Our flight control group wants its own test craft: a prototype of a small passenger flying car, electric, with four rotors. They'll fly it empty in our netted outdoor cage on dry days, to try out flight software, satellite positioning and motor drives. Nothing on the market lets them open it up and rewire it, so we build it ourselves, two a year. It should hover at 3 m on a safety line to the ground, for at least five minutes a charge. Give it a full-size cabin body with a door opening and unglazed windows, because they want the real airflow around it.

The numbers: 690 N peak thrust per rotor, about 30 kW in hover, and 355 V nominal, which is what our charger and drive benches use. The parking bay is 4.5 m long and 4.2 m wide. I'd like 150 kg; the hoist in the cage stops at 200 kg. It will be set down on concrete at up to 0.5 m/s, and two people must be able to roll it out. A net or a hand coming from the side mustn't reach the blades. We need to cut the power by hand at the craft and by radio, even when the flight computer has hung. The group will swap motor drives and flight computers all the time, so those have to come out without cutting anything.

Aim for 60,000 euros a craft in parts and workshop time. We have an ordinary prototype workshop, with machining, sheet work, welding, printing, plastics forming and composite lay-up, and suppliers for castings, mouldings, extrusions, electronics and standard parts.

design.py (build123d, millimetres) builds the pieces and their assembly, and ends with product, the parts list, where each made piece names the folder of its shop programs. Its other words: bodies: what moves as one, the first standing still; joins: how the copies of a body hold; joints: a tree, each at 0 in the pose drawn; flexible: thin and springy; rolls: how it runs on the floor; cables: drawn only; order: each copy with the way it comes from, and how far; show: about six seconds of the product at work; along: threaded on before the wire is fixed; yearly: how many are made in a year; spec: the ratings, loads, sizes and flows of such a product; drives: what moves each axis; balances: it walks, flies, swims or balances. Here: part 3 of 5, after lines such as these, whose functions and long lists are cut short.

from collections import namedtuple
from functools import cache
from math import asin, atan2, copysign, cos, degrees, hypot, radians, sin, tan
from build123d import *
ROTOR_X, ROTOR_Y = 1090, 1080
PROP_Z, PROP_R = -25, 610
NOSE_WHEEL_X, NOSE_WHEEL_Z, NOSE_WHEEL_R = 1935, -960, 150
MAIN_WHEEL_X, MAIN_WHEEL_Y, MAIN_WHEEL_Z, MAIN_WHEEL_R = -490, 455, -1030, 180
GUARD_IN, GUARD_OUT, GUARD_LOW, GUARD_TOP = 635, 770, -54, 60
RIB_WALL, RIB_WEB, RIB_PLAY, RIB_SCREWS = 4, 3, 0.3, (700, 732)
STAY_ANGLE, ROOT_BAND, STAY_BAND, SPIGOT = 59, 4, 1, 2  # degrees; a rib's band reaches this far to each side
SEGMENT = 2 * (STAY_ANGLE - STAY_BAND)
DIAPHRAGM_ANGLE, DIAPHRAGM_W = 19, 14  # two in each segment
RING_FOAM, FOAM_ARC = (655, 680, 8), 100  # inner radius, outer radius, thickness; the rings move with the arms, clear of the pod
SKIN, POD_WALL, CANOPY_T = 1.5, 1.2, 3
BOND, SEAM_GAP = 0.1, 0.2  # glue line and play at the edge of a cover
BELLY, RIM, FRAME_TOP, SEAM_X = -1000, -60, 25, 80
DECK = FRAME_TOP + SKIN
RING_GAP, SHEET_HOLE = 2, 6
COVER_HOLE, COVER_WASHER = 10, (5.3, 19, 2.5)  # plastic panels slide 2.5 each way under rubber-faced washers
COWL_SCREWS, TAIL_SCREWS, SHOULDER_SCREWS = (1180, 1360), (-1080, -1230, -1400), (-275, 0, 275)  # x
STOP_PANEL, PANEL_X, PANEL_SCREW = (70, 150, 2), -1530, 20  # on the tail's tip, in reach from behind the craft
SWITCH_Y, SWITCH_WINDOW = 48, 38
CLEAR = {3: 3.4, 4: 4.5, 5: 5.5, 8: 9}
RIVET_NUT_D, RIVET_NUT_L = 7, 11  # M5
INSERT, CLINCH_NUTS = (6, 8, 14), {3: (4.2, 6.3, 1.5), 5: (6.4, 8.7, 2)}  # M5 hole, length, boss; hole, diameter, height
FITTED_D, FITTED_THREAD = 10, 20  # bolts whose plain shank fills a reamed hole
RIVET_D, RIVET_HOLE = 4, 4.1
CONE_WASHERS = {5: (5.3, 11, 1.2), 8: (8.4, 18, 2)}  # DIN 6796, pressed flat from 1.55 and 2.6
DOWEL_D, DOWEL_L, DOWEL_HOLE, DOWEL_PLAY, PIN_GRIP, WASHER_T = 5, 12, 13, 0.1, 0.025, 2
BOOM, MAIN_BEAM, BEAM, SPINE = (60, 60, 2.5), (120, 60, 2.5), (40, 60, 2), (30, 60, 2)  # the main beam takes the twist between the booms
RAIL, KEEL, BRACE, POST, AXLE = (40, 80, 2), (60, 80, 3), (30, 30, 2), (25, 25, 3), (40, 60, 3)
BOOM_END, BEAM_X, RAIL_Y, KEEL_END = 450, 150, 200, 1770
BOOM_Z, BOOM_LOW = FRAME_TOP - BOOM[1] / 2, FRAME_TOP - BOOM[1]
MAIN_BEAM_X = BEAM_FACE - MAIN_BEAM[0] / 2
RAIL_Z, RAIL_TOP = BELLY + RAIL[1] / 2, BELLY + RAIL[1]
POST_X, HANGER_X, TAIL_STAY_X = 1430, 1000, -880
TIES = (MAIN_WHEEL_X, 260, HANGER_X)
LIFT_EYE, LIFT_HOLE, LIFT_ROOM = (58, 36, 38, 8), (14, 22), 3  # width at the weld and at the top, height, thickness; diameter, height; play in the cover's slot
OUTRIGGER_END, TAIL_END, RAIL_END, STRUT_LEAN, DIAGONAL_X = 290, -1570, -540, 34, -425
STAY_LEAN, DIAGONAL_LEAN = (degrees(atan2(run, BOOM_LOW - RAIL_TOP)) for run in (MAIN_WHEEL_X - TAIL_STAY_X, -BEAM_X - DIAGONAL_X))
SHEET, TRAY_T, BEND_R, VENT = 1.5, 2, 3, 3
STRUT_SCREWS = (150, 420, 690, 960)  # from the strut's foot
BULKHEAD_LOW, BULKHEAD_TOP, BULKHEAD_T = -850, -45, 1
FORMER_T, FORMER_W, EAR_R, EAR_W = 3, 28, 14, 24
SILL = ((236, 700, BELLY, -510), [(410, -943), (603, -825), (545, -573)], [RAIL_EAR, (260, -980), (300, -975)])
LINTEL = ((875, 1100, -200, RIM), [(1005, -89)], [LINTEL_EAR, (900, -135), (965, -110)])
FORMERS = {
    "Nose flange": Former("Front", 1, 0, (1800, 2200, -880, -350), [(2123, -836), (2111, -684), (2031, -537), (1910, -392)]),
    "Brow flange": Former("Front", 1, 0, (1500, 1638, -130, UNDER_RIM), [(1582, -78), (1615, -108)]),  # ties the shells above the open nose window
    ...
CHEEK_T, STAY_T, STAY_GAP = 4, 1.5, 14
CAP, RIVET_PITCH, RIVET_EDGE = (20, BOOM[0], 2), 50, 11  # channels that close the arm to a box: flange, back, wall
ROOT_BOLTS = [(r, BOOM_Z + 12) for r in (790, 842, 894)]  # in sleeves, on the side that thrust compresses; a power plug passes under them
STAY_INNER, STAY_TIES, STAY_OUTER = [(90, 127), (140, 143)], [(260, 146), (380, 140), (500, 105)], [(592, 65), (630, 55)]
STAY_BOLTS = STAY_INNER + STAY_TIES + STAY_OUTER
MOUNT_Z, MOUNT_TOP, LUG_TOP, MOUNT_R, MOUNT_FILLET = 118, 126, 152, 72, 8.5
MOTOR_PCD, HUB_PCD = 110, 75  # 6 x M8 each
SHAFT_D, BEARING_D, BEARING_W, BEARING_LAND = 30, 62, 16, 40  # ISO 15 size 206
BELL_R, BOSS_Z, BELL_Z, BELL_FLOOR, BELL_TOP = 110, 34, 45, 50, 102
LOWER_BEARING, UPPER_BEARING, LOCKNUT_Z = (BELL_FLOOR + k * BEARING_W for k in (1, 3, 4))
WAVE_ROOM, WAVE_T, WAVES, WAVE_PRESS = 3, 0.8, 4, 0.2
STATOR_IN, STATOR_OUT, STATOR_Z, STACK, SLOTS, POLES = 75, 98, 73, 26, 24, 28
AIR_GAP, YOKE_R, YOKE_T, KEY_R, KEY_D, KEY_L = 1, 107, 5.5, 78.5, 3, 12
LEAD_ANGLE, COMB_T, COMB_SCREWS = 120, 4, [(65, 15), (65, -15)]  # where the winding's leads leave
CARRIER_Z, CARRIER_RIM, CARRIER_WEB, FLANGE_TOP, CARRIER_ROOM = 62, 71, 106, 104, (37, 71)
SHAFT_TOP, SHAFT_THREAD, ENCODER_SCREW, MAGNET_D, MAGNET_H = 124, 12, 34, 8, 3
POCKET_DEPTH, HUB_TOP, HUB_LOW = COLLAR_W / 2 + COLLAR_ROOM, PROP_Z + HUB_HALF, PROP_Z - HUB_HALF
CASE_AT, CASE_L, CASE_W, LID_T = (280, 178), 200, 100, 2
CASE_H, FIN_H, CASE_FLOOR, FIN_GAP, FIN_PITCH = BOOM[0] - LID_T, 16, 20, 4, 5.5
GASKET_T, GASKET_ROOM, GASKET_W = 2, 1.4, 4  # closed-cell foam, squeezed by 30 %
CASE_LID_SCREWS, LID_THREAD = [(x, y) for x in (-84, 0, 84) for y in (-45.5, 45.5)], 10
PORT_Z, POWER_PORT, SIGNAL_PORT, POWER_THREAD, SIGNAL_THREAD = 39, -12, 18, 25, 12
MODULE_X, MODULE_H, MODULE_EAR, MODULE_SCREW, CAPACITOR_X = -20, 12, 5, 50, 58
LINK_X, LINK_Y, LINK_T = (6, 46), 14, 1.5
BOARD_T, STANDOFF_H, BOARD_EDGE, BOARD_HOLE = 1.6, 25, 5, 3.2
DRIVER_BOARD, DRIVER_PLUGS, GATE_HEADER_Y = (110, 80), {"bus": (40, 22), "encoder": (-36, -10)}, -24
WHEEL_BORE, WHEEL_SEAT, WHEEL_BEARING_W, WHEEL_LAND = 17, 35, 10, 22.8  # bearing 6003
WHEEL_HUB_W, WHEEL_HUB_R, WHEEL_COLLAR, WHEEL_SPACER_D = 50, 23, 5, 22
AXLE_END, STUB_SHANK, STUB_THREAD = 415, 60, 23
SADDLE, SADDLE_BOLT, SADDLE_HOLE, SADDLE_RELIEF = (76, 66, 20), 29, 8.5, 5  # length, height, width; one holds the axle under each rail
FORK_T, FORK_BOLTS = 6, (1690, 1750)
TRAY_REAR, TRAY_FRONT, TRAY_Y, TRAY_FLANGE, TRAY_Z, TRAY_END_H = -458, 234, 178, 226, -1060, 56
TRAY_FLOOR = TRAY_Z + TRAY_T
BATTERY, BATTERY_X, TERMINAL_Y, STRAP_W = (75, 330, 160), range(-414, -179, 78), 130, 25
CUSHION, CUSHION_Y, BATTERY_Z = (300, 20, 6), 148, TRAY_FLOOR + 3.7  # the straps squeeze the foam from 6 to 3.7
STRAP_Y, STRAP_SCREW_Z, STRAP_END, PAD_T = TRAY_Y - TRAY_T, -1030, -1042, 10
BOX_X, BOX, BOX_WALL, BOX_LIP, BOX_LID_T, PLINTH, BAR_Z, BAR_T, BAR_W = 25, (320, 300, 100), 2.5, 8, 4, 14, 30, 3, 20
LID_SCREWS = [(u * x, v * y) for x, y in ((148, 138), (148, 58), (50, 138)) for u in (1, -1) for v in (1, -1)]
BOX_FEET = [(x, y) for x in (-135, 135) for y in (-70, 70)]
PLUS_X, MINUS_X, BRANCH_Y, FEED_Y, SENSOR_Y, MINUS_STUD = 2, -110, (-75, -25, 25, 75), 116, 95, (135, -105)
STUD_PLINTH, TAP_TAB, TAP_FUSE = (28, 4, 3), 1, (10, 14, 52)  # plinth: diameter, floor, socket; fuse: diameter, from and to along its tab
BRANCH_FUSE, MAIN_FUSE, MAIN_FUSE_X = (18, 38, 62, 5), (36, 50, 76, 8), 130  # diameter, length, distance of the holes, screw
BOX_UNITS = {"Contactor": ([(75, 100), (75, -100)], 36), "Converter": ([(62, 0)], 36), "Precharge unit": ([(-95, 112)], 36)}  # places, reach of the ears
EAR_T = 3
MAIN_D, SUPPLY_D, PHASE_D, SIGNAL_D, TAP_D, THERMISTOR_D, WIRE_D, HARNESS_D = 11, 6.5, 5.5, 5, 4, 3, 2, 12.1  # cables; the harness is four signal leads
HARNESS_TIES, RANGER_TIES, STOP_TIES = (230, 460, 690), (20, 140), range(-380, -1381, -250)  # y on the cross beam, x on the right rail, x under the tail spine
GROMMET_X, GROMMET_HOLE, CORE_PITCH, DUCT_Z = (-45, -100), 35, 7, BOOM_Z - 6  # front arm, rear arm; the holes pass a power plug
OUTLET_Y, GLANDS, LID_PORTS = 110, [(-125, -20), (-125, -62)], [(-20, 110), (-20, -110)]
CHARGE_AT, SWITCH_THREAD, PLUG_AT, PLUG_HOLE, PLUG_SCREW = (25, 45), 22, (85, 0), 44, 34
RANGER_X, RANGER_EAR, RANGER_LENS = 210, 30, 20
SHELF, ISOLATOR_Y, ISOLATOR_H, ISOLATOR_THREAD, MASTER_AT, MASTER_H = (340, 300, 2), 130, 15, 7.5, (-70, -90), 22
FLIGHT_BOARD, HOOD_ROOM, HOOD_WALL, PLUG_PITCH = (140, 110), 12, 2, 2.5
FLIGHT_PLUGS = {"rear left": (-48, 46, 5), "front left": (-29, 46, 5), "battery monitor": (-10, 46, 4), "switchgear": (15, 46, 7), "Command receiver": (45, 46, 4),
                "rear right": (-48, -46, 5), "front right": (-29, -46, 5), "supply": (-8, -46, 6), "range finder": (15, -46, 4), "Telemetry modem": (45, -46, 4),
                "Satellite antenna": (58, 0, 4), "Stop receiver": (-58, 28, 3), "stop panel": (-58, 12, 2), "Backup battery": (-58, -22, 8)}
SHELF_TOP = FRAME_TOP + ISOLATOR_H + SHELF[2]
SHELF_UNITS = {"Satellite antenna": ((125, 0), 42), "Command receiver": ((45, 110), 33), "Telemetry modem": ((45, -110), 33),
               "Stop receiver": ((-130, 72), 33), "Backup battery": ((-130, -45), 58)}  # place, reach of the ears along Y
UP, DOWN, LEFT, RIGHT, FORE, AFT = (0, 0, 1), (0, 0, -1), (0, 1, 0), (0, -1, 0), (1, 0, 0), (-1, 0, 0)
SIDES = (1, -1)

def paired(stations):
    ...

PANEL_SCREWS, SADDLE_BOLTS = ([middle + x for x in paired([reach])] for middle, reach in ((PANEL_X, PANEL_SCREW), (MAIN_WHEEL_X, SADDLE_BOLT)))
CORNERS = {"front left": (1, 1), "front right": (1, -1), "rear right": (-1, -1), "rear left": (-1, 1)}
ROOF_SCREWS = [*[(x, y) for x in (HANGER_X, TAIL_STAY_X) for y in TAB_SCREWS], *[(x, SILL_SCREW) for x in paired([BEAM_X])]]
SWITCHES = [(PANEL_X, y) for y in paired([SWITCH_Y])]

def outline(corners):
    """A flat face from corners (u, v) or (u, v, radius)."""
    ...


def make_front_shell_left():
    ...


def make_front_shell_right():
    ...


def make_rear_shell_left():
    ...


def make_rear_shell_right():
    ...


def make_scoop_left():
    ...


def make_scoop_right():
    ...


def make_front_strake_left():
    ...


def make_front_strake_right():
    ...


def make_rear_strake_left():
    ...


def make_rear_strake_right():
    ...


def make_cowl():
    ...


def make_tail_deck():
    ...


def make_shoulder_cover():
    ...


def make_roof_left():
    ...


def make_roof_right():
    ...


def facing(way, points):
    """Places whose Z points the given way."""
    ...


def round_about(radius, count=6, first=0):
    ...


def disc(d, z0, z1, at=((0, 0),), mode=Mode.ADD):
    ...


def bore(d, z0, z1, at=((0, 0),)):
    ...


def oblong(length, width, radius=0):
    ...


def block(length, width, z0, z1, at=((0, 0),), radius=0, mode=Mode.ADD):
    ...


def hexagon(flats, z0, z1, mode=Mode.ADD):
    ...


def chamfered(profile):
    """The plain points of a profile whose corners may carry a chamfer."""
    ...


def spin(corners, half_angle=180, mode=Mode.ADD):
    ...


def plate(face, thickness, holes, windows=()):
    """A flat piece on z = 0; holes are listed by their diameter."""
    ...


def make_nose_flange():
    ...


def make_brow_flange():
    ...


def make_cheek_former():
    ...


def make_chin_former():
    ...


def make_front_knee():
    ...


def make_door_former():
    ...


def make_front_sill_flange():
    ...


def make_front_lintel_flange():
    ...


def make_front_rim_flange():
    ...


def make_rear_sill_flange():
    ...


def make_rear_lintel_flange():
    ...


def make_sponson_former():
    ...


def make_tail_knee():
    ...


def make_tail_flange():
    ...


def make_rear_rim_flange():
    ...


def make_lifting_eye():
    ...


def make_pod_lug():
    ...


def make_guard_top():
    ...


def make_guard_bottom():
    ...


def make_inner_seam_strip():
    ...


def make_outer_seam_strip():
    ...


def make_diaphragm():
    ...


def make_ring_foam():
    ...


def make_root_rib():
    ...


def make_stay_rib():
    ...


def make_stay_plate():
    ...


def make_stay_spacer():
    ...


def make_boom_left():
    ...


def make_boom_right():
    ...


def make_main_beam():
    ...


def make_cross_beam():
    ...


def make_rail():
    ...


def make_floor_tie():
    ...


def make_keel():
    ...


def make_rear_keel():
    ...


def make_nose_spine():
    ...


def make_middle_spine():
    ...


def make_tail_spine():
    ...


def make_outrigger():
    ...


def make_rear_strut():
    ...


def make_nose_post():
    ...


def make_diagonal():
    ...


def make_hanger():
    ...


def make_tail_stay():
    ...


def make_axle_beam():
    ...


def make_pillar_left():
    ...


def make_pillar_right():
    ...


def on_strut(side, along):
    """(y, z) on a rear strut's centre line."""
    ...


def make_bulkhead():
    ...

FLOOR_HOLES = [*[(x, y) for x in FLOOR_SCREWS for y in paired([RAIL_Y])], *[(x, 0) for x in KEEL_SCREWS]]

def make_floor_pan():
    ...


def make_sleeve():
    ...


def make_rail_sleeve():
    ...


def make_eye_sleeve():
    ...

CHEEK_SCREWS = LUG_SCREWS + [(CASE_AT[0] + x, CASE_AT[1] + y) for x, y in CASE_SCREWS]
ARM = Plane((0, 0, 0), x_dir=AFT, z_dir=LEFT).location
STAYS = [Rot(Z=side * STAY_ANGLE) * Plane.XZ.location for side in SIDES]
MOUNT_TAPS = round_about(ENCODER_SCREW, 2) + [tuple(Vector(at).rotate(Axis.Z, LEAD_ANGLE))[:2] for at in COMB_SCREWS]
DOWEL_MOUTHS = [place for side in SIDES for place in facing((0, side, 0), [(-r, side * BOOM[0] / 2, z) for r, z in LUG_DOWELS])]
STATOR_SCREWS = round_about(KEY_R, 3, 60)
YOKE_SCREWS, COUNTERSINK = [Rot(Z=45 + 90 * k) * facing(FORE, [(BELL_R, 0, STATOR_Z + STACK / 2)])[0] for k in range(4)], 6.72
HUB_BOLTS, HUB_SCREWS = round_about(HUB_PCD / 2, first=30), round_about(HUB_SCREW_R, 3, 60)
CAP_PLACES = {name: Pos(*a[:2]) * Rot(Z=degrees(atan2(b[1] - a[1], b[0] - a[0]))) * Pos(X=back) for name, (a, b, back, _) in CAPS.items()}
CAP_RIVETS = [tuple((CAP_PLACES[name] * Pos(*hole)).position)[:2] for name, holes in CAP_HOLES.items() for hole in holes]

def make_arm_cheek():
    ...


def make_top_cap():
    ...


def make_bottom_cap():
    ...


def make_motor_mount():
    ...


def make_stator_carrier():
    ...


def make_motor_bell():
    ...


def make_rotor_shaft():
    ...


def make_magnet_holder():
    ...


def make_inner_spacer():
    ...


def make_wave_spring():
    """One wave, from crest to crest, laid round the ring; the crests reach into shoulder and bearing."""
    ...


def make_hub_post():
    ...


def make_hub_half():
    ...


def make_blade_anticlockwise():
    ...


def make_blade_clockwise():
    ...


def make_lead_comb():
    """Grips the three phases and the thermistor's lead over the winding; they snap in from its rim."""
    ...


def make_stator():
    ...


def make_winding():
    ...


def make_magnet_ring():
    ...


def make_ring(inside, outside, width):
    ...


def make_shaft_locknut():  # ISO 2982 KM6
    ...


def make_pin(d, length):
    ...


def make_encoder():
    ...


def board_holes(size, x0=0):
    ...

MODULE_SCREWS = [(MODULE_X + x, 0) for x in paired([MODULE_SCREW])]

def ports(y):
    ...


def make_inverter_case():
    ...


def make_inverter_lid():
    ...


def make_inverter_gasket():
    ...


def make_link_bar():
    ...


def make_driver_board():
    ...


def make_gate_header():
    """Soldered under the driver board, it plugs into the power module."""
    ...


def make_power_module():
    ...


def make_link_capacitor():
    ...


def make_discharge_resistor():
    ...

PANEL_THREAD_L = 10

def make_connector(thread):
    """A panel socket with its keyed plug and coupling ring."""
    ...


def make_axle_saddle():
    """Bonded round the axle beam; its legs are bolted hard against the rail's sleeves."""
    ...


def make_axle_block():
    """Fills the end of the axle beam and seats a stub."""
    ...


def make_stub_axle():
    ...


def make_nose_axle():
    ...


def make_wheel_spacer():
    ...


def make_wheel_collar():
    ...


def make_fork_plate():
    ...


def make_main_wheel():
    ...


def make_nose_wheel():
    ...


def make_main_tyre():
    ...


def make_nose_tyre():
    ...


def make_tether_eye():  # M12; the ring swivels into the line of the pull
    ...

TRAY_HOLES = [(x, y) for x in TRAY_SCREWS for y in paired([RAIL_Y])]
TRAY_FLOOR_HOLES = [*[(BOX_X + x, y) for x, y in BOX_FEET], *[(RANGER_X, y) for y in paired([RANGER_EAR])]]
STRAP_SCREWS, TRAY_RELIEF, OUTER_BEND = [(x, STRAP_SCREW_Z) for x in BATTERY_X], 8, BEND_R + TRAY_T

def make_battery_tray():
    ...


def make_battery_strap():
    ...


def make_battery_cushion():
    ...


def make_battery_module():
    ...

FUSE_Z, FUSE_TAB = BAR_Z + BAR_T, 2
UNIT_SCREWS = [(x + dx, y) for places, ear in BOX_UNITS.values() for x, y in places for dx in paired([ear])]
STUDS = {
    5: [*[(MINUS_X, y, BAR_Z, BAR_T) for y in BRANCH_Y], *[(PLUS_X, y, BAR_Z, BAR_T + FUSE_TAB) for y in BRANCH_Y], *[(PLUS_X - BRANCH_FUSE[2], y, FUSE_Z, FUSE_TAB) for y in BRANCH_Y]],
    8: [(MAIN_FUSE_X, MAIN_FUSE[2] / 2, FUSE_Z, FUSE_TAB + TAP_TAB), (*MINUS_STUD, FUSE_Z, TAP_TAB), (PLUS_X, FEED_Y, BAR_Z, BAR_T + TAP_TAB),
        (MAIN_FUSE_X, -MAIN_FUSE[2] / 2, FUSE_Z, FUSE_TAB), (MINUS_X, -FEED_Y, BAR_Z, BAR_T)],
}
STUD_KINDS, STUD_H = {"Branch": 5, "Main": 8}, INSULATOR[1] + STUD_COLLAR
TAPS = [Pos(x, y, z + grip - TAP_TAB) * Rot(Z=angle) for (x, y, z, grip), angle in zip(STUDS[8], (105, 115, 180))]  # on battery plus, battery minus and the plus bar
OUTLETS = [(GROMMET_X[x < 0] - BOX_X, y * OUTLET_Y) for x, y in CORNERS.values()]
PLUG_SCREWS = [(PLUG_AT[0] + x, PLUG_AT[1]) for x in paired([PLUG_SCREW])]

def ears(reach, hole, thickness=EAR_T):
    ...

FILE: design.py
def make_range_finder():
    with BuildPart() as finder:
        ears(RANGER_EAR, 5, 12)
        block(44, 26, 0, 30, radius=3)
        disc(RANGER_LENS, -4, 0)
    return finder.part


def make_service_plug():
    with BuildPart() as plug:
        ears(PLUG_SCREW, CLEAR[4])
        disc(PLUG_HOLE, -22, 0)
        block(54, 50, 0, 55, radius=8)
        block(38, 50, 28, 47, mode=Mode.SUBTRACT)
    return plug.part


SWITCH_L = 34


def make_stop_panel():
    return plate(oblong(*STOP_PANEL[:2], 12), STOP_PANEL[2], {SHEET_HOLE: round_about(PANEL_SCREW, 2), SWITCH_THREAD + 0.5: round_about(SWITCH_Y, 2, 90)})


def make_stop_button():
    with BuildPart() as button:
        spin([(0, -SWITCH_L), (10, -SWITCH_L), (10, -PANEL_THREAD_L), (SWITCH_THREAD / 2, -PANEL_THREAD_L), (SWITCH_THREAD / 2, 0), (15, 0), (15, 10), (9, 10), (9, 18), (20, 18), (20, 32, 8), (0, 32)])
    return button.part


def make_arming_key():
    with BuildPart() as key:
        disc(20, -SWITCH_L, -PANEL_THREAD_L)
        disc(SWITCH_THREAD, -PANEL_THREAD_L, 0)
        disc(29, 0, 14)
        extrude(Plane.XZ * outline([(-5, 14), (5, 14), (12, 40, 5), (-12, 40, 5)]), 1, both=True)
    return key.part


def make_avionics_switch():
    with BuildPart() as switch:
        block(29, 16, 0, MASTER_H, radius=1)
        disc(SIGNAL_THREAD, -PANEL_THREAD_L, 0)
        disc(5, -28, -PANEL_THREAD_L)
    return switch.part


def make_cable_gland():
    with BuildPart() as gland:
        disc(POWER_THREAD, -PANEL_THREAD_L, 24)
        hexagon(POWER_THREAD + 4, 0, 5)
        hexagon(POWER_THREAD + 4, 9, 20)
        bore(12, -PANEL_THREAD_L, 24)
    return gland.part


def make_panel_nut(thread):
    with BuildPart() as nut:
        hexagon(thread + 5, 0, 5)
        bore(thread, 0, 5)
    return nut.part


def make_grommet():
    r, wall = GROMMET_HOLE / 2, BOOM[2]
    with BuildPart() as grommet:
        spin(chamfered([(r - 1.5, -wall - 2), (r + 1, -wall - 2, 0.8), (r + 1, -wall), (r, -wall), (r, 0), (r + 3, 0), (r + 3, 2, 1), (r - 1.5, 2)]), 179)
    return grommet.part


CLEAT_OFFSET, CLEAT_FOOT = 17, BRACE[0] / 2 + BULKHEAD_T - BEAM_X
BUNG_T, BUNG_SLOT, BUNG_SLIT, CLEAT_MOUTH, TIE_BASE = 8, (10, 18), 1, 5.5, 2


def make_boom_bung():
    """Closes a boom's end and grips an arm's three cables clear of its edge; they are laid in through its slit."""
    side = BOOM[0] - 2 * BOOM[2] + 1
    with BuildPart() as bung:
        block(side, side, 0, BUNG_T, radius=1)
        block(2 * CORE_PITCH + SUPPLY_D, SUPPLY_D, 0, BUNG_T, [BUNG_SLOT], 3, Mode.SUBTRACT)
        block(BUNG_SLIT, side, 0, BUNG_T, [(BUNG_SLOT[0], BUNG_SLOT[1] + side / 2)], mode=Mode.SUBTRACT)
    return bung.part


def make_cable_tie(bundle):
    """A tie drawn tight on its bonded base."""
    with BuildPart() as tie:
        block(20, 20, 0, TIE_BASE, radius=2)
        with Locations(Plane.YZ.location * Pos(0, TIE_BASE + 0.5 + bundle / 2)):
            Cylinder(bundle / 2 + 1.2, 4.8)
            Cylinder(bundle / 2, 4.8, mode=Mode.SUBTRACT)
    return tie.part


def make_cable_cleat():
    """Stands on the bulkhead, over a strut, and carries two pairs of supply cables and two control leads, which snap in from its side."""
    slots = [x - CLEAT_FOOT for x in GROMMET_X]
    with BuildPart() as cleat:
        block(14, CLEAT_OFFSET + 15, 0, EAR_T, [(0, CLEAT_OFFSET / 2)], 3)
        block(14, 15, 0, max(slots) + 16, [(0, CLEAT_OFFSET)], 3)
        extrude([Plane.YZ * (Pos(CLEAT_OFFSET, z) * oblong(8, 3 * CORE_PITCH + 2, 3)) for z in slots], 7, both=True, mode=Mode.SUBTRACT)
        with Locations(*[(0, CLEAT_OFFSET + 6, z - CORE_PITCH / 2) for z in slots]):
            Box(14, 6, CLEAT_MOUTH, mode=Mode.SUBTRACT)
        bore(CLEAR[5], 0, EAR_T)
    return cleat.part


SHELF_FEET = [(x * BEAM_X, y * ISOLATOR_Y) for x, y in CORNERS.values()]
SHELF_SCREWS = [(x, y + dy) for (x, y), ear in SHELF_UNITS.values() for dy in paired([ear])]
SHELF_NUTS = SHELF_SCREWS + board_holes(FLIGHT_BOARD)


def make_avionics_shelf():
    return plate(oblong(*SHELF[:2], 12), SHELF[2], {SHEET_HOLE: SHELF_FEET, CLINCH_NUTS[3][0]: SHELF_NUTS, SIGNAL_THREAD + 0.5: [MASTER_AT]})


def plug_angle(x, y):
    """The plugs lie along the flight board's nearest edge."""
    return 0 if FLIGHT_BOARD[1] / 2 - abs(y) < FLIGHT_BOARD[0] / 2 - abs(x) else 90


def make_flight_hood():
    """Covers the flight board down to the shelf, and shares its four screws; z = 0 is the board's top."""
    (length, width), top, hem, screws = (size + 2 for size in FLIGHT_BOARD), HOOD_ROOM + HOOD_WALL, 0.5 - BOARD_T - STANDOFF_H, board_holes(FLIGHT_BOARD)
    with BuildPart() as hood:
        block(length + 2 * HOOD_WALL, width + 2 * HOOD_WALL, hem, top, radius=4 + HOOD_WALL)
        block(length, width, hem, HOOD_ROOM, radius=4, mode=Mode.SUBTRACT)
        disc(9.5, 0, top, screws)
        bore(6.5, HOOD_WALL, top, screws)
        bore(CLEAR[3], 0, top, screws)
        windows = [Pos(x, y, top) * Rot(Z=plug_angle(x, y)) * oblong(PLUG_PITCH * poles + 4, 10, 1) for x, y, poles in FLIGHT_PLUGS.values()]
        extrude(windows, -HOOD_WALL, mode=Mode.SUBTRACT)
    return hood.part


def make_isolator():
    with BuildPart() as isolator:
        disc(20, 0, ISOLATOR_H)
        disc(5, -10, 0)
        bore(5, ISOLATOR_H - ISOLATOR_THREAD, ISOLATOR_H)
    return isolator.part


# ---- Fasteners

def make_cap_screw(d, length):  # ISO 4762
    head, key = {3: (5.5, 2.5), 4: (7, 3), 5: (8.5, 4), 8: (13, 6)}[d]
    with BuildPart() as screw:
        spin(chamfered([(0, -length), (d / 2, -length, 0.1 * d), (d / 2, 0), (head / 2, 0), (head / 2, d, 0.1 * d), (0, d)]))
        hexagon(key, 0.45 * d, d, Mode.SUBTRACT)
    return screw.part


def make_button_screw(d, length):  # ISO 7380
    head, key = {3: (5.7, 2), 4: (7.6, 2.5), 5: (9.5, 3), 8: (14, 5)}[d]
    with BuildPart() as screw:
        spin(chamfered([(0, -length), (d / 2, -length, 0.1 * d), (d / 2, 0), (head / 2, 0), (head / 2, 0.1 * d), (0.42 * head, 0.32 * d), (0.22 * head, 0.55 * d), (0, 0.55 * d)]))
        hexagon(key, 0.2 * d, d, Mode.SUBTRACT)
    return screw.part


def make_countersunk_screw(length):  # ISO 10642 M3
    with BuildPart() as screw:
        spin(chamfered([(0, -length), (1.5, -length, 0.3), (1.5, 1.5 - COUNTERSINK / 2), (COUNTERSINK / 2, 0), (0, 0)]))
        hexagon(2, -1.3, 0, Mode.SUBTRACT)
    return screw.part


SHANKS = {"Root bolt": BOOM[0] + 2 * CHEEK_T + WASHER_T, "Fork bolt": KEEL[0] + 2 * FORK_T + WASHER_T}  # the thread starts inside the nut's washer


def make_fitted_bolt(shank):
    with BuildPart() as bolt:
        disc(FITTED_D - 0.02, -shank, 0)
        spin(chamfered([(0, -shank - FITTED_THREAD), (FITTED_D / 2, -shank - FITTED_THREAD, 0.6), (FITTED_D / 2, -shank), (0, -shank)]))
        hexagon(16, 0, 6.4)
    return bolt.part


def make_rivet(grip):
    with BuildPart() as rivet:
        with BuildSketch(Plane.XZ):
            with BuildLine():
                Polyline((3.5, 0), (RIVET_D / 2, 0), (RIVET_D / 2, -grip), (3.5, -grip))
                RadiusArc((3.5, -grip), (0, -grip - 2.4), 3.8)
                Line((0, -grip - 2.4), (0, 2.4))
                RadiusArc((0, 2.4), (3.5, 0), 3.8)
            make_face()
        revolve(axis=Axis.Z)
    return rivet.part


def make_nut(d):  # ISO 4032
    flats, height = {5: (8, 4.7), 8: (13, 6.8)}[d]
    with BuildPart() as nut:
        hexagon(flats, 0, height)
        bore(d, 0, height)
    return nut.part


def make_locknut(d):  # ISO 7040
    flats, body, height = {4: (7, 3.2, 5), 5: (8, 4.7, 6.2), 8: (13, 6.8, 9.2), 10: (16, 8.4, 11.4), 16: (24, 14.8, 19.6)}[d]
    with BuildPart() as nut:
        hexagon(flats, 0, body)
        disc(0.9 * flats, body, height)
        bore(d, 0, height)
    return nut.part


def make_clinch_nut(thread):
    hole, d, height = CLINCH_NUTS[thread]
    with BuildPart() as nut:
        spin([(thread / 2, -0.9), (hole / 2, -0.9), (hole / 2, 0), (d / 2, 0), (d / 2, height), (thread / 2, height)])
    return nut.part


def make_threaded_bush(thread, d, length):
    with BuildPart() as bush:
        disc(d, -length, 0)
        bore(thread, -length, 0)
    return bush.part


def make_standoff():
    with BuildPart() as standoff:
        hexagon(5.5, 0, STANDOFF_H)
        disc(3, -5, 0)
        bore(3, STANDOFF_H - 9, STANDOFF_H)
    return standoff.part


# ---- Places, in the craft frame

WHEELBASE, WHEEL_RISE = NOSE_WHEEL_X - MAIN_WHEEL_X, NOSE_WHEEL_Z - MAIN_WHEEL_Z
RAKE = atan2(WHEEL_RISE, WHEELBASE) + asin((MAIN_WHEEL_R - NOSE_WHEEL_R) / hypot(WHEELBASE, WHEEL_RISE))
HEADING = Rot(Z=-90) * Rot(Y=degrees(RAKE))
STANCE = Pos(Z=MAIN_WHEEL_R + MAIN_WHEEL_X * sin(RAKE) - MAIN_WHEEL_Z * cos(RAKE)) * HEADING
HERE, FLIP, ACROSS = Location(), Rot(X=180), Rot(Z=90)
ROTORS = [Pos(x * ROTOR_X, y * ROTOR_Y) * Rot(Z=90 - 90 * x) for x, y in CORNERS.values()]
CASE = ARM * Pos(*CASE_AT, -BOOM[0] / 2)
IN_CASE = CASE * Pos(Z=CASE_FLOOR)
IN_BOX = Pos(BOX_X, 0, TRAY_FLOOR)
ON_LID = IN_BOX * Pos(Z=BOX[2] + BOX_LID_T)
ON_PANEL = DECK + STOP_PANEL[2]
STRUT_FRONT, BEAM_FRONT = BRACE[0] / 2 - BEAM_X, BEAM[0] / 2 - BEAM_X


def on_rotors(*places):
    return [rotor * place for rotor in ROTORS for place in places]


def at(points, z=0, base=HERE, turn=HERE):
    return [base * Pos(x, y, z) * turn for x, y in points]


def sideways(points, sign=1):
    """Places that face outboard, or inboard if sign is -1."""
    return [place for point in points for place in facing((0, copysign(1, sign * point[1]), 0), [point])]


def leaning(x, y, toward, lean):
    axis = Vector(toward) * sin(radians(lean)) + Vector(UP) * cos(radians(lean))
    return Plane((x, y, RAIL_TOP), x_dir=axis, z_dir=Vector(toward).cross(Vector(UP))).location


def root_bolts(out):
    return [(x * (ROTOR_X - r), y * (ROTOR_Y + out), z) for x, y in CORNERS.values() for r, z in ROOT_BOLTS]


def through_keel(out):
    return [(x, out, RAIL_Z) for x in FORK_BOLTS]


def former_places(name):
    """A former in the left shell and, turned over, in the right one."""
    _, axis, station, *_ = FORMERS[name]
    far = station + FORMER_T
    return [plane.location for plane in [(Plane.YZ.offset(station), Plane((far, 0, 0), x_dir=RIGHT, z_dir=AFT)), (Plane.XZ.offset(-far), Plane.XZ.offset(station)),
                                         (Plane.XY.offset(station), Plane((0, 0, far), x_dir=FORE, z_dir=DOWN))][axis]]


WHEELS = sideways([(MAIN_WHEEL_X, y, MAIN_WHEEL_Z) for y in paired([MAIN_WHEEL_Y])] + [(NOSE_WHEEL_X, 0, NOSE_WHEEL_Z)])
WHEEL_BEARINGS = [wheel * turn * Pos(Z=WHEEL_HUB_W / 2 - WHEEL_BEARING_W) for wheel in WHEELS for turn in (HERE, FLIP)]
CLEATS = [Plane((CLEAT_FOOT, *on_strut(side, s)), x_dir=(0, sin(radians(STRUT_LEAN)), side * cos(radians(STRUT_LEAN))), z_dir=FORE).location for side in SIDES for s in STRUT_SCREWS]
AXLE_BOLTS = [(x, y) for x in SADDLE_BOLTS for y in paired([RAIL_Y])]
STUB_BOLTS = facing(FORE, [(MAIN_WHEEL_X, y, MAIN_WHEEL_Z) for y in paired([AXLE_END - STUB_SHANK / 2])])
AXLE_BACK = [(MAIN_WHEEL_X - AXLE[0] / 2, 0, MAIN_WHEEL_Z)]
SEGMENTS = [HERE, *[Rot(Z=side * (SEGMENT + 2 * STAY_BAND)) for side in SIDES]]
OVER_POD = (2, 1, 2, 1)  # each ring's segment that lies over the pod's rim
# The formers that lie against a lug: the tubes that carry it on the left and the right, and the plates under its screw
LUGS = {"Chin former": (("Keel-1", "Keel-1"), 1), "Front knee": (("Outrigger-1", "Outrigger-2"), 1), "Door former": (("Rail-1", "Rail-2"), 1),
        "Front sill flange": (("Rail-1", "Rail-2"), 2), "Front lintel flange": (("Main beam-1", "Main beam-1"), 2), "Sponson former": (("Rail-1", "Rail-2"), 1),
        "Tail knee": (("Outrigger-3", "Outrigger-4"), 1)}
POD_LUGS = [(Plane((FORMERS[name].station + FORMER_T, side * y, z), x_dir=DOWN if z > RAIL_TOP else (0, side, 0), z_dir=FORE).location, plates * FORMER_T)
            for name, (_, plates) in LUGS.items() for y, z in FORMERS[name].ear[:1] for side in SIDES]
SEAM_BOLTS = (facing(LEFT, [(x, 0, z) for name in ("Nose flange", "Brow flange", "Tail flange") for x, z in FORMERS[name].bolts])
              + facing(AFT, [(SEAM_X, side * y, z) for y, z in SILL[1] + LINTEL[1] for side in SIDES]))
BLADES = [Pos(Z=PROP_Z) * Rot(Z=120 * k) for k in range(3)]
RIVET_NUTS = {  # by the screw that goes in: places, thickness under its head
    "Floor screw": (at(FLOOR_HOLES, BELLY, turn=FLIP), SHEET),
    "Flange screw": (at(TRAY_HOLES, BELLY, turn=FLIP), TRAY_T),
    "Bulkhead screw": ([cleat * Pos(Z=-BULKHEAD_T) for cleat in CLEATS], BULKHEAD_T + EAR_T),
    "Rib screw": (on_rotors(*at([(-r, 0) for r in RIB_SCREWS], BOOM_LOW, turn=FLIP)), RIB_WALL),
    "Deck screw": (at([(x, 0) for x in COWL_SCREWS + TAIL_SCREWS] + [(x, y) for x in SHOULDER_SCREWS for y in paired([ROTOR_Y])], FRAME_TOP), SKIN + COVER_WASHER[2]),
    "Panel screw": (at([(x, 0) for x in PANEL_SCREWS], FRAME_TOP), SKIN + STOP_PANEL[2]),
    "Roof screw": (at([(x, side * y) for x, y in ROOF_SCREWS for side in SIDES], FRAME_TOP), SKIN + CANOPY_T + COVER_WASHER[2]),
}
PLACES = {
    "Boom left": [Pos(0, ROTOR_Y, BOOM_Z)],
    "Boom right": [Pos(0, -ROTOR_Y, BOOM_Z)],
    "Main beam": [Pos(MAIN_BEAM_X, 0, BOOM_Z) * ACROSS],
    "Cross beam": [Pos(-BEAM_X, 0, BOOM_Z) * ACROSS],
    "Rail": [Pos(0, y, RAIL_Z) for y in paired([RAIL_Y])],
    "Floor tie": [Pos(x, 0, RAIL_Z) * ACROSS for x in TIES],
    **dict.fromkeys(["Keel", "Rear keel"], [Pos(Z=RAIL_Z)]),
    **dict.fromkeys(["Nose spine", "Middle spine", "Tail spine"], [Pos(Z=BOOM_Z)]),
    "Outrigger": [Pos(x, 0, BOOM_Z) * Rot(Z=90 * side) for x in (HANGER_X, TAIL_STAY_X) for side in SIDES],
    "Rear strut": [leaning(-BEAM_X, side * RAIL_Y, (0, side, 0), STRUT_LEAN) for side in SIDES],
    "Nose post": [leaning(POST_X, 0, AFT, 0)],
    "Diagonal": [leaning(DIAGONAL_X, y, FORE, DIAGONAL_LEAN) for y in paired([RAIL_Y])],
    "Hanger": [leaning(HANGER_X, y, AFT, 0) for y in paired([RAIL_Y])],
    "Tail stay": [leaning(TIES[0], y, AFT, STAY_LEAN) for y in paired([RAIL_Y])],
    **dict.fromkeys(["Pillar left", "Pillar right", "Battery tray", "Cowl", "Tail deck", "Roof left", "Roof right"], [HERE]),
    **{f"{name} {hand}": [Pos(Y=side * BOND)] for name in ("Front shell", "Rear shell", "Scoop", "Front strake", "Rear strake") for hand, side in zip(("left", "right"), SIDES)},
    "Shoulder cover": [HERE, Rot(Z=180)],
    **{name: former_places(name) for name in FORMERS},
    "Lifting eye": facing(FORE, [(x - LIFT_EYE[3] / 2, y, FRAME_TOP) for x in paired([BEAM_X]) for y in paired([ROTOR_Y])]),
    "Pod lug": [lug for lug, _ in POD_LUGS],
    "Pod washer": [lug * FLIP * Pos(Z=grip) for lug, grip in POD_LUGS],
    "Pod screw": [lug * FLIP * Pos(Z=grip + COVER_WASHER[2]) for lug, grip in POD_LUGS],
    "Seam washer": [bolt * turn * Pos(Z=FORMER_T) for bolt in SEAM_BOLTS for turn in (HERE, FLIP)],
    "Seam bolt": [bolt * Pos(Z=FORMER_T + COVER_WASHER[2]) for bolt in SEAM_BOLTS],
    "Seam nut": [bolt * FLIP * Pos(Z=FORMER_T + COVER_WASHER[2]) for bolt in SEAM_BOLTS],
    "Bulkhead": facing(FORE, [(STRUT_FRONT, 0, 0)]),
    "Floor pan": [Pos(Z=BELLY - SHEET)],
    "Rivet nut": [place for places, _ in RIVET_NUTS.values() for place in places],
    **{name: [place * Pos(Z=grip) for place in places] for name, (places, grip) in RIVET_NUTS.items()},
    "Cover washer": [place * Pos(Z=grip - COVER_WASHER[2]) for places, grip in (RIVET_NUTS["Deck screw"], RIVET_NUTS["Roof screw"]) for place in places],
    "Sleeve": sideways(root_bolts(-BOOM[0] / 2)) + facing(LEFT, through_keel(-KEEL[0] / 2)),
    "Root washer": [place for pair in zip(*(sideways(root_bolts(side * (BOOM[0] / 2 + CHEEK_T)), side) for side in SIDES)) for place in pair],
    "Root bolt": sideways(root_bolts(BOOM[0] / 2 + CHEEK_T + WASHER_T)),
    "Root nut": sideways(root_bolts(-BOOM[0] / 2 - CHEEK_T - WASHER_T), -1),
    "Grommet": sideways([(x, y, BOOM_Z) for x in GROMMET_X for y in paired([ROTOR_Y - BOOM[0] / 2])], -1),
    "Cable cleat": CLEATS,
    "Boom bung": [Plane((x * (BOOM_END - BUNG_T / 2), y * ROTOR_Y, BOOM_Z), x_dir=(0, y, 0), z_dir=(y, 0, 0)).offset(-BUNG_T / 2).location for x, y in CORNERS.values()],
    "Harness tie": facing(FORE, [(BEAM_FRONT, y, BOOM_Z) for y in paired(HARNESS_TIES)]),
    "Lead tie": at([(x, -RAIL_Y) for x in RANGER_TIES], RAIL_TOP) + at([(x, 0) for x in STOP_TIES], BOOM_LOW, turn=FLIP),

    "Arm cheek": on_rotors(ARM * Pos(Z=-BOOM[0] / 2 - CHEEK_T), ARM * Pos(Z=BOOM[0] / 2)),
    **{name: on_rotors(ARM * place) for name, place in CAP_PLACES.items()},
    "Cap rivet": on_rotors(*at(CAP_RIVETS, BOOM[0] / 2 + CHEEK_T, ARM), *at(CAP_RIVETS, -BOOM[0] / 2 - CHEEK_T, ARM, FLIP)),
    "Cheek screw": on_rotors(*at(CHEEK_SCREWS, BOOM[0] / 2 + CHEEK_T, ARM), *at(CHEEK_SCREWS, -BOOM[0] / 2 - CHEEK_T, ARM, FLIP)),
    "Mount dowel": on_rotors(*[mouth * Pos(Z=CHEEK_T - DOWEL_L) for mouth in DOWEL_MOUTHS]),
    "Stay plate": on_rotors(*[stay * Pos(Z=z) for stay in STAYS for z in (-STAY_GAP / 2 - STAY_T, STAY_GAP / 2)]),
    "Stay spacer": on_rotors(*[place for stay in STAYS for place in at(STAY_TIES, -STAY_GAP / 2, stay)]),
    "Stay bolt": on_rotors(*[place for stay in STAYS for place in at(STAY_BOLTS, STAY_GAP / 2 + STAY_T, stay)]),
    "Stay nut": on_rotors(*[place for stay in STAYS for place in at(STAY_BOLTS, -STAY_GAP / 2 - STAY_T, stay, FLIP)]),
    "Root rib": on_rotors(Rot(Z=180)),
    "Stay rib": on_rotors(*[Rot(Z=side * STAY_ANGLE) for side in SIDES]),
    **dict.fromkeys(["Guard top", "Guard bottom", "Inner seam strip", "Outer seam strip"], on_rotors(*SEGMENTS)),
    "Diaphragm": on_rotors(*[segment * Rot(Z=side * DIAPHRAGM_ANGLE) * Plane.XZ.offset(-FORMER_T / 2).location for segment in SEGMENTS for side in SIDES]),

    "Ring foam": [rotor * SEGMENTS[n] * Pos(Z=GUARD_LOW - RING_FOAM[2]) for rotor, n in zip(ROTORS, OVER_POD)],

    **dict.fromkeys(["Motor mount", "Stator carrier", "Stator", "Winding", "Motor bell", "Magnet ring", "Rotor shaft", "Magnet holder"], on_rotors(HERE)),
    "Stator screw": on_rotors(*at(STATOR_SCREWS, STATOR_Z, turn=FLIP)),
    "Yoke screw": on_rotors(*YOKE_SCREWS),
    "Stator key": on_rotors(Pos(KEY_R, 0, FLANGE_TOP - KEY_L)),
    **dict.fromkeys(["Thrust bearing inner", "Thrust bearing outer"], on_rotors(Pos(Z=LOWER_BEARING))),
    **dict.fromkeys(["Top bearing inner", "Top bearing outer"], on_rotors(Pos(Z=UPPER_BEARING))),
    "Inner spacer": on_rotors(Pos(Z=BELL_FLOOR), Pos(Z=LOWER_BEARING + BEARING_W)),
    "Wave spring": on_rotors(Pos(Z=UPPER_BEARING - WAVE_ROOM)),
    "Shaft locknut": on_rotors(Pos(Z=LOCKNUT_Z)),
    "Encoder magnet": on_rotors(Pos(Z=SHAFT_TOP - MAGNET_H)),
    "Encoder": on_rotors(Pos(Z=MOUNT_TOP)),
    "Encoder screw": on_rotors(*at(MOUNT_TAPS[:2], MOUNT_TOP + EAR_T)),
    "Lead comb": on_rotors(Pos(Z=MOUNT_TOP) * Rot(Z=LEAD_ANGLE)),
    "Comb screw": on_rotors(*at(MOUNT_TAPS[2:], MOUNT_TOP + COMB_T)),
    "Motor screw": on_rotors(*at(round_about(MOTOR_PCD / 2), MOUNT_TOP)),
    "Hub post": on_rotors(*at(HUB_BOLTS, HUB_TOP)),
    "Hub half": on_rotors(Pos(Z=PROP_Z) * FLIP, Pos(Z=PROP_Z)),
    "Hub screw": on_rotors(*at(HUB_SCREWS, HUB_LOW, turn=FLIP)),
    "Hub nut": on_rotors(*at(HUB_SCREWS, HUB_TOP)),
    "Hub washer": on_rotors(*at(HUB_BOLTS, HUB_LOW, turn=FLIP)),
    "Hub bolt": on_rotors(*at(HUB_BOLTS, HUB_LOW - WASHER_T, turn=FLIP)),
    "Blade clockwise": [rotor * blade for rotor in ROTORS[0::2] for blade in BLADES],
    "Blade anticlockwise": [rotor * blade for rotor in ROTORS[1::2] for blade in BLADES],

    "Inverter case": on_rotors(CASE),
    "Inverter lid": on_rotors(CASE * Pos(Z=CASE_H)),
    "Inverter gasket": on_rotors(CASE * Pos(Z=CASE_H - GASKET_ROOM)),
    "Inverter screw": on_rotors(*at(CASE_LID_SCREWS, CASE_H + LID_T, CASE)),
    **dict.fromkeys(["Power module", "Link capacitor", "Discharge resistor", "Gate header"], on_rotors(IN_CASE)),
    "Module screw": on_rotors(*at(MODULE_SCREWS, MODULE_EAR, IN_CASE)),
    "Link bar": on_rotors(*[IN_CASE * Pos(0, y, MODULE_H) for y in paired([LINK_Y])]),
    "Link screw": on_rotors(*[IN_CASE * Pos(x, y, MODULE_H + LINK_T) for x in LINK_X for y in paired([LINK_Y])]),
    "Driver standoff": on_rotors(*at(board_holes(DRIVER_BOARD, MODULE_X), 0, IN_CASE)),
    "Driver board": on_rotors(IN_CASE * Pos(MODULE_X, 0, STANDOFF_H)),
    "Driver screw": on_rotors(*at(board_holes(DRIVER_BOARD, MODULE_X), STANDOFF_H + BOARD_T, IN_CASE)),
    "Power connector": on_rotors(*[CASE * port for port in ports(POWER_PORT)]),
    "Signal connector": on_rotors(*[CASE * port for port in ports(SIGNAL_PORT)]),

    "Axle beam": [Pos(MAIN_WHEEL_X, 0, MAIN_WHEEL_Z) * ACROSS],
    "Rail sleeve": at(AXLE_BOLTS, BELLY),
    "Axle saddle": [Pos(MAIN_WHEEL_X, y + SADDLE[2] / 2, BELLY) * Plane.XZ.location for y in paired([RAIL_Y])],
    "Axle block": STUB_BOLTS,
    "Eye sleeve": facing(FORE, AXLE_BACK),
    "Axle washer": at(AXLE_BOLTS, BELLY - SADDLE[1], turn=FLIP),
    "Axle bolt": at(AXLE_BOLTS, BELLY - SADDLE[1] - WASHER_T, turn=FLIP),
    "Stub axle": [place * ACROSS for place in sideways([(MAIN_WHEEL_X, y, MAIN_WHEEL_Z) for y in paired([AXLE_END])])],
    "Stub bolt": [bolt * Pos(Z=AXLE[0] / 2) for bolt in STUB_BOLTS],
    "Stub nut": [bolt * FLIP * Pos(Z=AXLE[0] / 2) for bolt in STUB_BOLTS],
    "Tether eye": [place * ACROSS for place in facing(AFT, AXLE_BACK)],
    **dict.fromkeys(["Main wheel", "Main tyre"], WHEELS[:2]),
    **dict.fromkeys(["Nose wheel", "Nose tyre"], WHEELS[2:]),
    **dict.fromkeys(["Wheel bearing inner", "Wheel bearing outer"], WHEEL_BEARINGS),
    "Wheel spacer": [wheel * Pos(Z=WHEEL_BEARING_W - WHEEL_HUB_W / 2) for wheel in WHEELS],
    "Wheel collar": [wheel * Pos(Z=WHEEL_HUB_W / 2) for wheel in WHEELS + [WHEELS[2] * FLIP]],
    "Wheel nut": [wheel * Pos(Z=WHEEL_HUB_W / 2 + WHEEL_COLLAR) for wheel in WHEELS[:2]],
    "Nose axle": [WHEELS[2] * Pos(Z=-KEEL[0] / 2)],
    "Nose axle screw": [WHEELS[2] * turn * Pos(Z=KEEL[0] / 2 + FORK_T) for turn in (HERE, FLIP)],
    "Fork plate": [Plane.XZ.offset(z).location for z in (-KEEL[0] / 2 - FORK_T, KEEL[0] / 2)],
    "Fork washer": [place for side in SIDES for place in sideways(through_keel(side * (KEEL[0] / 2 + FORK_T)))],
    "Fork bolt": sideways(through_keel(KEEL[0] / 2 + FORK_T + WASHER_T)),
    "Fork nut": sideways(through_keel(-KEEL[0] / 2 - FORK_T - WASHER_T)),

    "Battery module": [Pos(x, 0, BATTERY_Z) * Rot(Z=180 * k) for k, x in enumerate(BATTERY_X)],
    "Battery cushion": at([((BATTERY_X[0] + BATTERY_X[-1]) / 2, y) for y in paired([CUSHION_Y])], TRAY_FLOOR),
    "Battery strap": [Pos(X=x) for x in BATTERY_X],
    "Battery pad": sideways([(x, y, BATTERY_Z + BATTERY[2] / 2) for x in BATTERY_X for y in paired([STRAP_Y - TRAY_T])], -1),
    "Strap nut": sideways([(x, y, z) for x, z in STRAP_SCREWS for y in paired([STRAP_Y - TRAY_T])], -1),
    "Strap screw": sideways([(x, y, z) for x, z in STRAP_SCREWS for y in paired([TRAY_Y])]),
    "Range finder": [Pos(RANGER_X, 0, TRAY_FLOOR) * ACROSS],
    "Tray screw": at(TRAY_FLOOR_HOLES, TRAY_Z, turn=FLIP),
    "Switchgear box": [IN_BOX],
    "Insert": at(UNIT_SCREWS, PLINTH, IN_BOX) + at(LID_SCREWS, BOX[2], IN_BOX) + at(BOX_FEET, 0, IN_BOX, FLIP),
    "Unit screw": at(UNIT_SCREWS, PLINTH + EAR_T, IN_BOX),
    **{f"{kind} {name}": [IN_BOX * Pos(x, y, z - STUD_H) for x, y, z, _ in STUDS[d]] for kind, d in STUD_KINDS.items() for name in ("insulator", "stud")},
    **{f"{kind} washer": [IN_BOX * Pos(x, y, z + grip) for x, y, z, grip in STUDS[d]] for kind, d in STUD_KINDS.items()},
    **{f"{kind} nut": [IN_BOX * Pos(x, y, z + grip + CONE_WASHERS[d][2]) for x, y, z, grip in STUDS[d]] for kind, d in STUD_KINDS.items()},
    "Insulator screw": [IN_BOX * Pos(x, y, z - STUD_H - STUD_PLINTH[1]) * FLIP for studs in STUDS.values() for x, y, z, _ in studs],
    "Tap fuse": [IN_BOX * tap for tap in TAPS],
    "Bus bar": [IN_BOX * Pos(PLUS_X, 0, BAR_Z), IN_BOX * Pos(MINUS_X, 0, BAR_Z) * Rot(Z=180)],
    "Current sensor": [IN_BOX * Pos(PLUS_X, SENSOR_Y, BAR_Z)],
    "Branch fuse": [IN_BOX * Pos(PLUS_X - BRANCH_FUSE[2] / 2, y, FUSE_Z) for y in BRANCH_Y],
    "Main fuse": [IN_BOX * Pos(MAIN_FUSE_X, 0, FUSE_Z) * ACROSS],
    **{name: at(places, PLINTH, IN_BOX) for name, (places, _) in BOX_UNITS.items()},
    "Switchgear lid": [IN_BOX * Pos(Z=BOX[2])],
    "Box gasket": [IN_BOX * Pos(Z=BOX[2] - GASKET_ROOM)],
    "Lid screw": at(LID_SCREWS, 0, ON_LID),
    "Power outlet": at(OUTLETS, 0, ON_LID, ACROSS),
    "Cable gland": at(GLANDS, 0, ON_LID),
    "Outlet nut": at(OUTLETS + GLANDS, -BOX_LID_T, ON_LID, ACROSS * FLIP),
    "Control socket": at(LID_PORTS, 0, ON_LID),
    "Socket nut": at(LID_PORTS, -BOX_LID_T, ON_LID, FLIP),
    "Charge socket": at([CHARGE_AT], 0, ON_LID),
    "Charge nut": at([CHARGE_AT], -BOX_LID_T, ON_LID, FLIP),
    "Service plug": at([PLUG_AT], 0, ON_LID),
    "Plug screw": at(PLUG_SCREWS, EAR_T, ON_LID),
    "Plug nut": at(PLUG_SCREWS, -BOX_LID_T, ON_LID, FLIP),
    "Stop panel": [Pos(PANEL_X, 0, DECK)],
    "Stop button": at(SWITCHES[:1], ON_PANEL),
    "Arming key": at(SWITCHES[1:], ON_PANEL),
    "Switch nut": at(SWITCHES, DECK, turn=FLIP),

    "Isolator nut": at(SHELF_FEET, FRAME_TOP),
    "Isolator": at(SHELF_FEET, FRAME_TOP),
    "Avionics shelf": [Pos(Z=FRAME_TOP + ISOLATOR_H)],
    "Shelf screw": at(SHELF_FEET, SHELF_TOP),
    "Shelf nut": at(SHELF_NUTS, SHELF_TOP - SHELF[2], turn=FLIP),
    "Avionics switch": at([MASTER_AT], SHELF_TOP),
    "Toggle nut": at([MASTER_AT], SHELF_TOP - SHELF[2], turn=FLIP),
    **{name: at([place], SHELF_TOP, turn=ACROSS) for name, (place, _) in SHELF_UNITS.items()},
    "Flight standoff": at(board_holes(FLIGHT_BOARD), SHELF_TOP),
    "Flight board": [Pos(Z=SHELF_TOP + STANDOFF_H)],
    "Flight hood": [Pos(Z=SHELF_TOP + STANDOFF_H + BOARD_T)],
    "Hood screw": at(board_holes(FLIGHT_BOARD), SHELF_TOP + STANDOFF_H + BOARD_T + HOOD_WALL),
    "Avionics screw": at(SHELF_SCREWS, SHELF_TOP + EAR_T),
}

if __name__ == "__main__":
    boom_left = make_boom_left()
    boom_right = make_boom_right()
    main_beam = make_main_beam()
    cross_beam = make_cross_beam()
    rail = make_rail()
    floor_tie = make_floor_tie()
    keel = make_keel()
    rear_keel = make_rear_keel()
    nose_spine = make_nose_spine()
    middle_spine = make_middle_spine()
    tail_spine = make_tail_spine()
    outrigger = make_outrigger()
    rear_strut = make_rear_strut()
    nose_post = make_nose_post()
    diagonal = make_diagonal()
    hanger = make_hanger()
    tail_stay = make_tail_stay()
    pillar_left = make_pillar_left()
    pillar_right = make_pillar_right()
    battery_tray = make_battery_tray()
    cowl = make_cowl()
    tail_deck = make_tail_deck()
    roof_left = make_roof_left()
    roof_right = make_roof_right()
    front_shell_left = make_front_shell_left()
    front_shell_right = make_front_shell_right()
    rear_shell_left = make_rear_shell_left()
    rear_shell_right = make_rear_shell_right()
    scoop_left = make_scoop_left()
    scoop_right = make_scoop_right()
    front_strake_left = make_front_strake_left()
    front_strake_right = make_front_strake_right()
    rear_strake_left = make_rear_strake_left()
    rear_strake_right = make_rear_strake_right()
    nose_flange = make_nose_flange()
    brow_flange = make_brow_flange()
    cheek_former = make_cheek_former()
    chin_former = make_chin_former()
    front_knee = make_front_knee()
    door_former = make_door_former()
    front_sill_flange = make_front_sill_flange()
    front_lintel_flange = make_front_lintel_flange()
    front_rim_flange = make_front_rim_flange()
    rear_sill_flange = make_rear_sill_flange()
    rear_lintel_flange = make_rear_lintel_flange()
    sponson_former = make_sponson_former()
    tail_knee = make_tail_knee()
    tail_flange = make_tail_flange()
    rear_rim_flange = make_rear_rim_flange()
    lifting_eye = make_lifting_eye()
    pod_lug = make_pod_lug()
    cover_washer = make_ring(*COVER_WASHER)
    button_m5x16 = make_button_screw(5, 16)
    button_m5x20 = make_button_screw(5, 20)
    locknut_m5 = make_locknut(5)
    shoulder_cover = make_shoulder_cover()
    bulkhead = make_bulkhead()
    floor_pan = make_floor_pan()
    rivet_nut = make_threaded_bush(5, RIVET_NUT_D, RIVET_NUT_L)
    button_m5x12 = make_button_screw(5, 12)
    sleeve = make_sleeve()
    root_bolt = make_fitted_bolt(SHANKS["Root bolt"])
    washer_m10 = make_ring(10.5, 20, WASHER_T)
    locknut_m10 = make_locknut(10)
    grommet = make_grommet()
    cable_cleat = make_cable_cleat()
    boom_bung = make_boom_bung()
    harness_tie = make_cable_tie(HARNESS_D)
    lead_tie = make_cable_tie(SIGNAL_D)
    arm_cheek = make_arm_cheek()
    top_cap = make_top_cap()
    bottom_cap = make_bottom_cap()
    cap_rivet = make_rivet(CHEEK_T + CAP[2])
    mount_dowel = make_pin(DOWEL_D, DOWEL_L)
    stay_plate = make_stay_plate()
    stay_spacer = make_stay_spacer()
    button_m5x25 = make_button_screw(5, 25)
    root_rib = make_root_rib()
    stay_rib = make_stay_rib()
    guard_top = make_guard_top()
    guard_bottom = make_guard_bottom()
    inner_seam_strip = make_inner_seam_strip()
    outer_seam_strip = make_outer_seam_strip()
    diaphragm = make_diaphragm()
    ring_foam = make_ring_foam()
    motor_mount = make_motor_mount()
    stator_carrier = make_stator_carrier()
    stator = make_stator()
    winding = make_winding()
    motor_bell = make_motor_bell()
    magnet_ring = make_magnet_ring()
    rotor_shaft = make_rotor_shaft()
    magnet_holder = make_magnet_holder()
    cap_m3x30 = make_cap_screw(3, 30)
    countersunk_m3x6 = make_countersunk_screw(6)
    stator_key = make_pin(KEY_D, KEY_L)
    motor_bearing_inner = make_ring(SHAFT_D, BEARING_LAND, BEARING_W)
    motor_bearing_outer = make_ring(BEARING_LAND + 0.5, BEARING_D, BEARING_W)
    inner_spacer = make_inner_spacer()
    wave_spring = make_wave_spring()
    shaft_locknut = make_shaft_locknut()
    encoder_magnet = make_pin(MAGNET_D, MAGNET_H)
    encoder = make_encoder()
    button_m4x10 = make_button_screw(4, 10)
    lead_comb = make_lead_comb()
    cap_m8x20 = make_cap_screw(8, 20)
    hub_post = make_hub_post()
    hub_half = make_hub_half()
    cap_m5x45 = make_cap_screw(5, 45)
    locking_washer = make_ring(8.7, 13.5, WASHER_T)
    cap_m8x100 = make_cap_screw(8, 100)
    blade_clockwise = make_blade_clockwise()
    blade_anticlockwise = make_blade_anticlockwise()
    inverter_case = make_inverter_case()
    inverter_lid = make_inverter_lid()
    inverter_gasket = make_inverter_gasket()
    countersunk_m3x10 = make_countersunk_screw(10)
    power_module = make_power_module()
    link_capacitor = make_link_capacitor()
    discharge_resistor = make_discharge_resistor()
    gate_header = make_gate_header()
    link_bar = make_link_bar()
    standoff = make_standoff()
    driver_board = make_driver_board()
    button_m3x8 = make_button_screw(3, 8)
    power_connector = make_connector(POWER_THREAD)
    signal_connector = make_connector(SIGNAL_THREAD)
    axle_beam = make_axle_beam()
    rail_sleeve = make_rail_sleeve()
    axle_saddle = make_axle_saddle()
    axle_block = make_axle_block()
    eye_sleeve = make_eye_sleeve()
    cap_m8x90 = make_cap_screw(8, 90)
    stub_axle = make_stub_axle()
    cap_m8x55 = make_cap_screw(8, 55)
    locknut_m8 = make_locknut(8)
    tether_eye = make_tether_eye()
    main_wheel = make_main_wheel()
    main_tyre = make_main_tyre()
    nose_wheel = make_nose_wheel()
    nose_tyre = make_nose_tyre()
    wheel_bearing_inner = make_ring(WHEEL_BORE, WHEEL_LAND, WHEEL_BEARING_W)
    wheel_bearing_outer = make_ring(WHEEL_LAND + 0.5, WHEEL_SEAT, WHEEL_BEARING_W)
    wheel_spacer = make_wheel_spacer()
    wheel_collar = make_wheel_collar()
    locknut_m16 = make_locknut(16)
    nose_axle = make_nose_axle()
    button_m8x20 = make_button_screw(8, 20)
    fork_plate = make_fork_plate()
    fork_bolt = make_fitted_bolt(SHANKS["Fork bolt"])
    battery_module = make_battery_module()
    battery_cushion = make_battery_cushion()
    battery_strap = make_battery_strap()
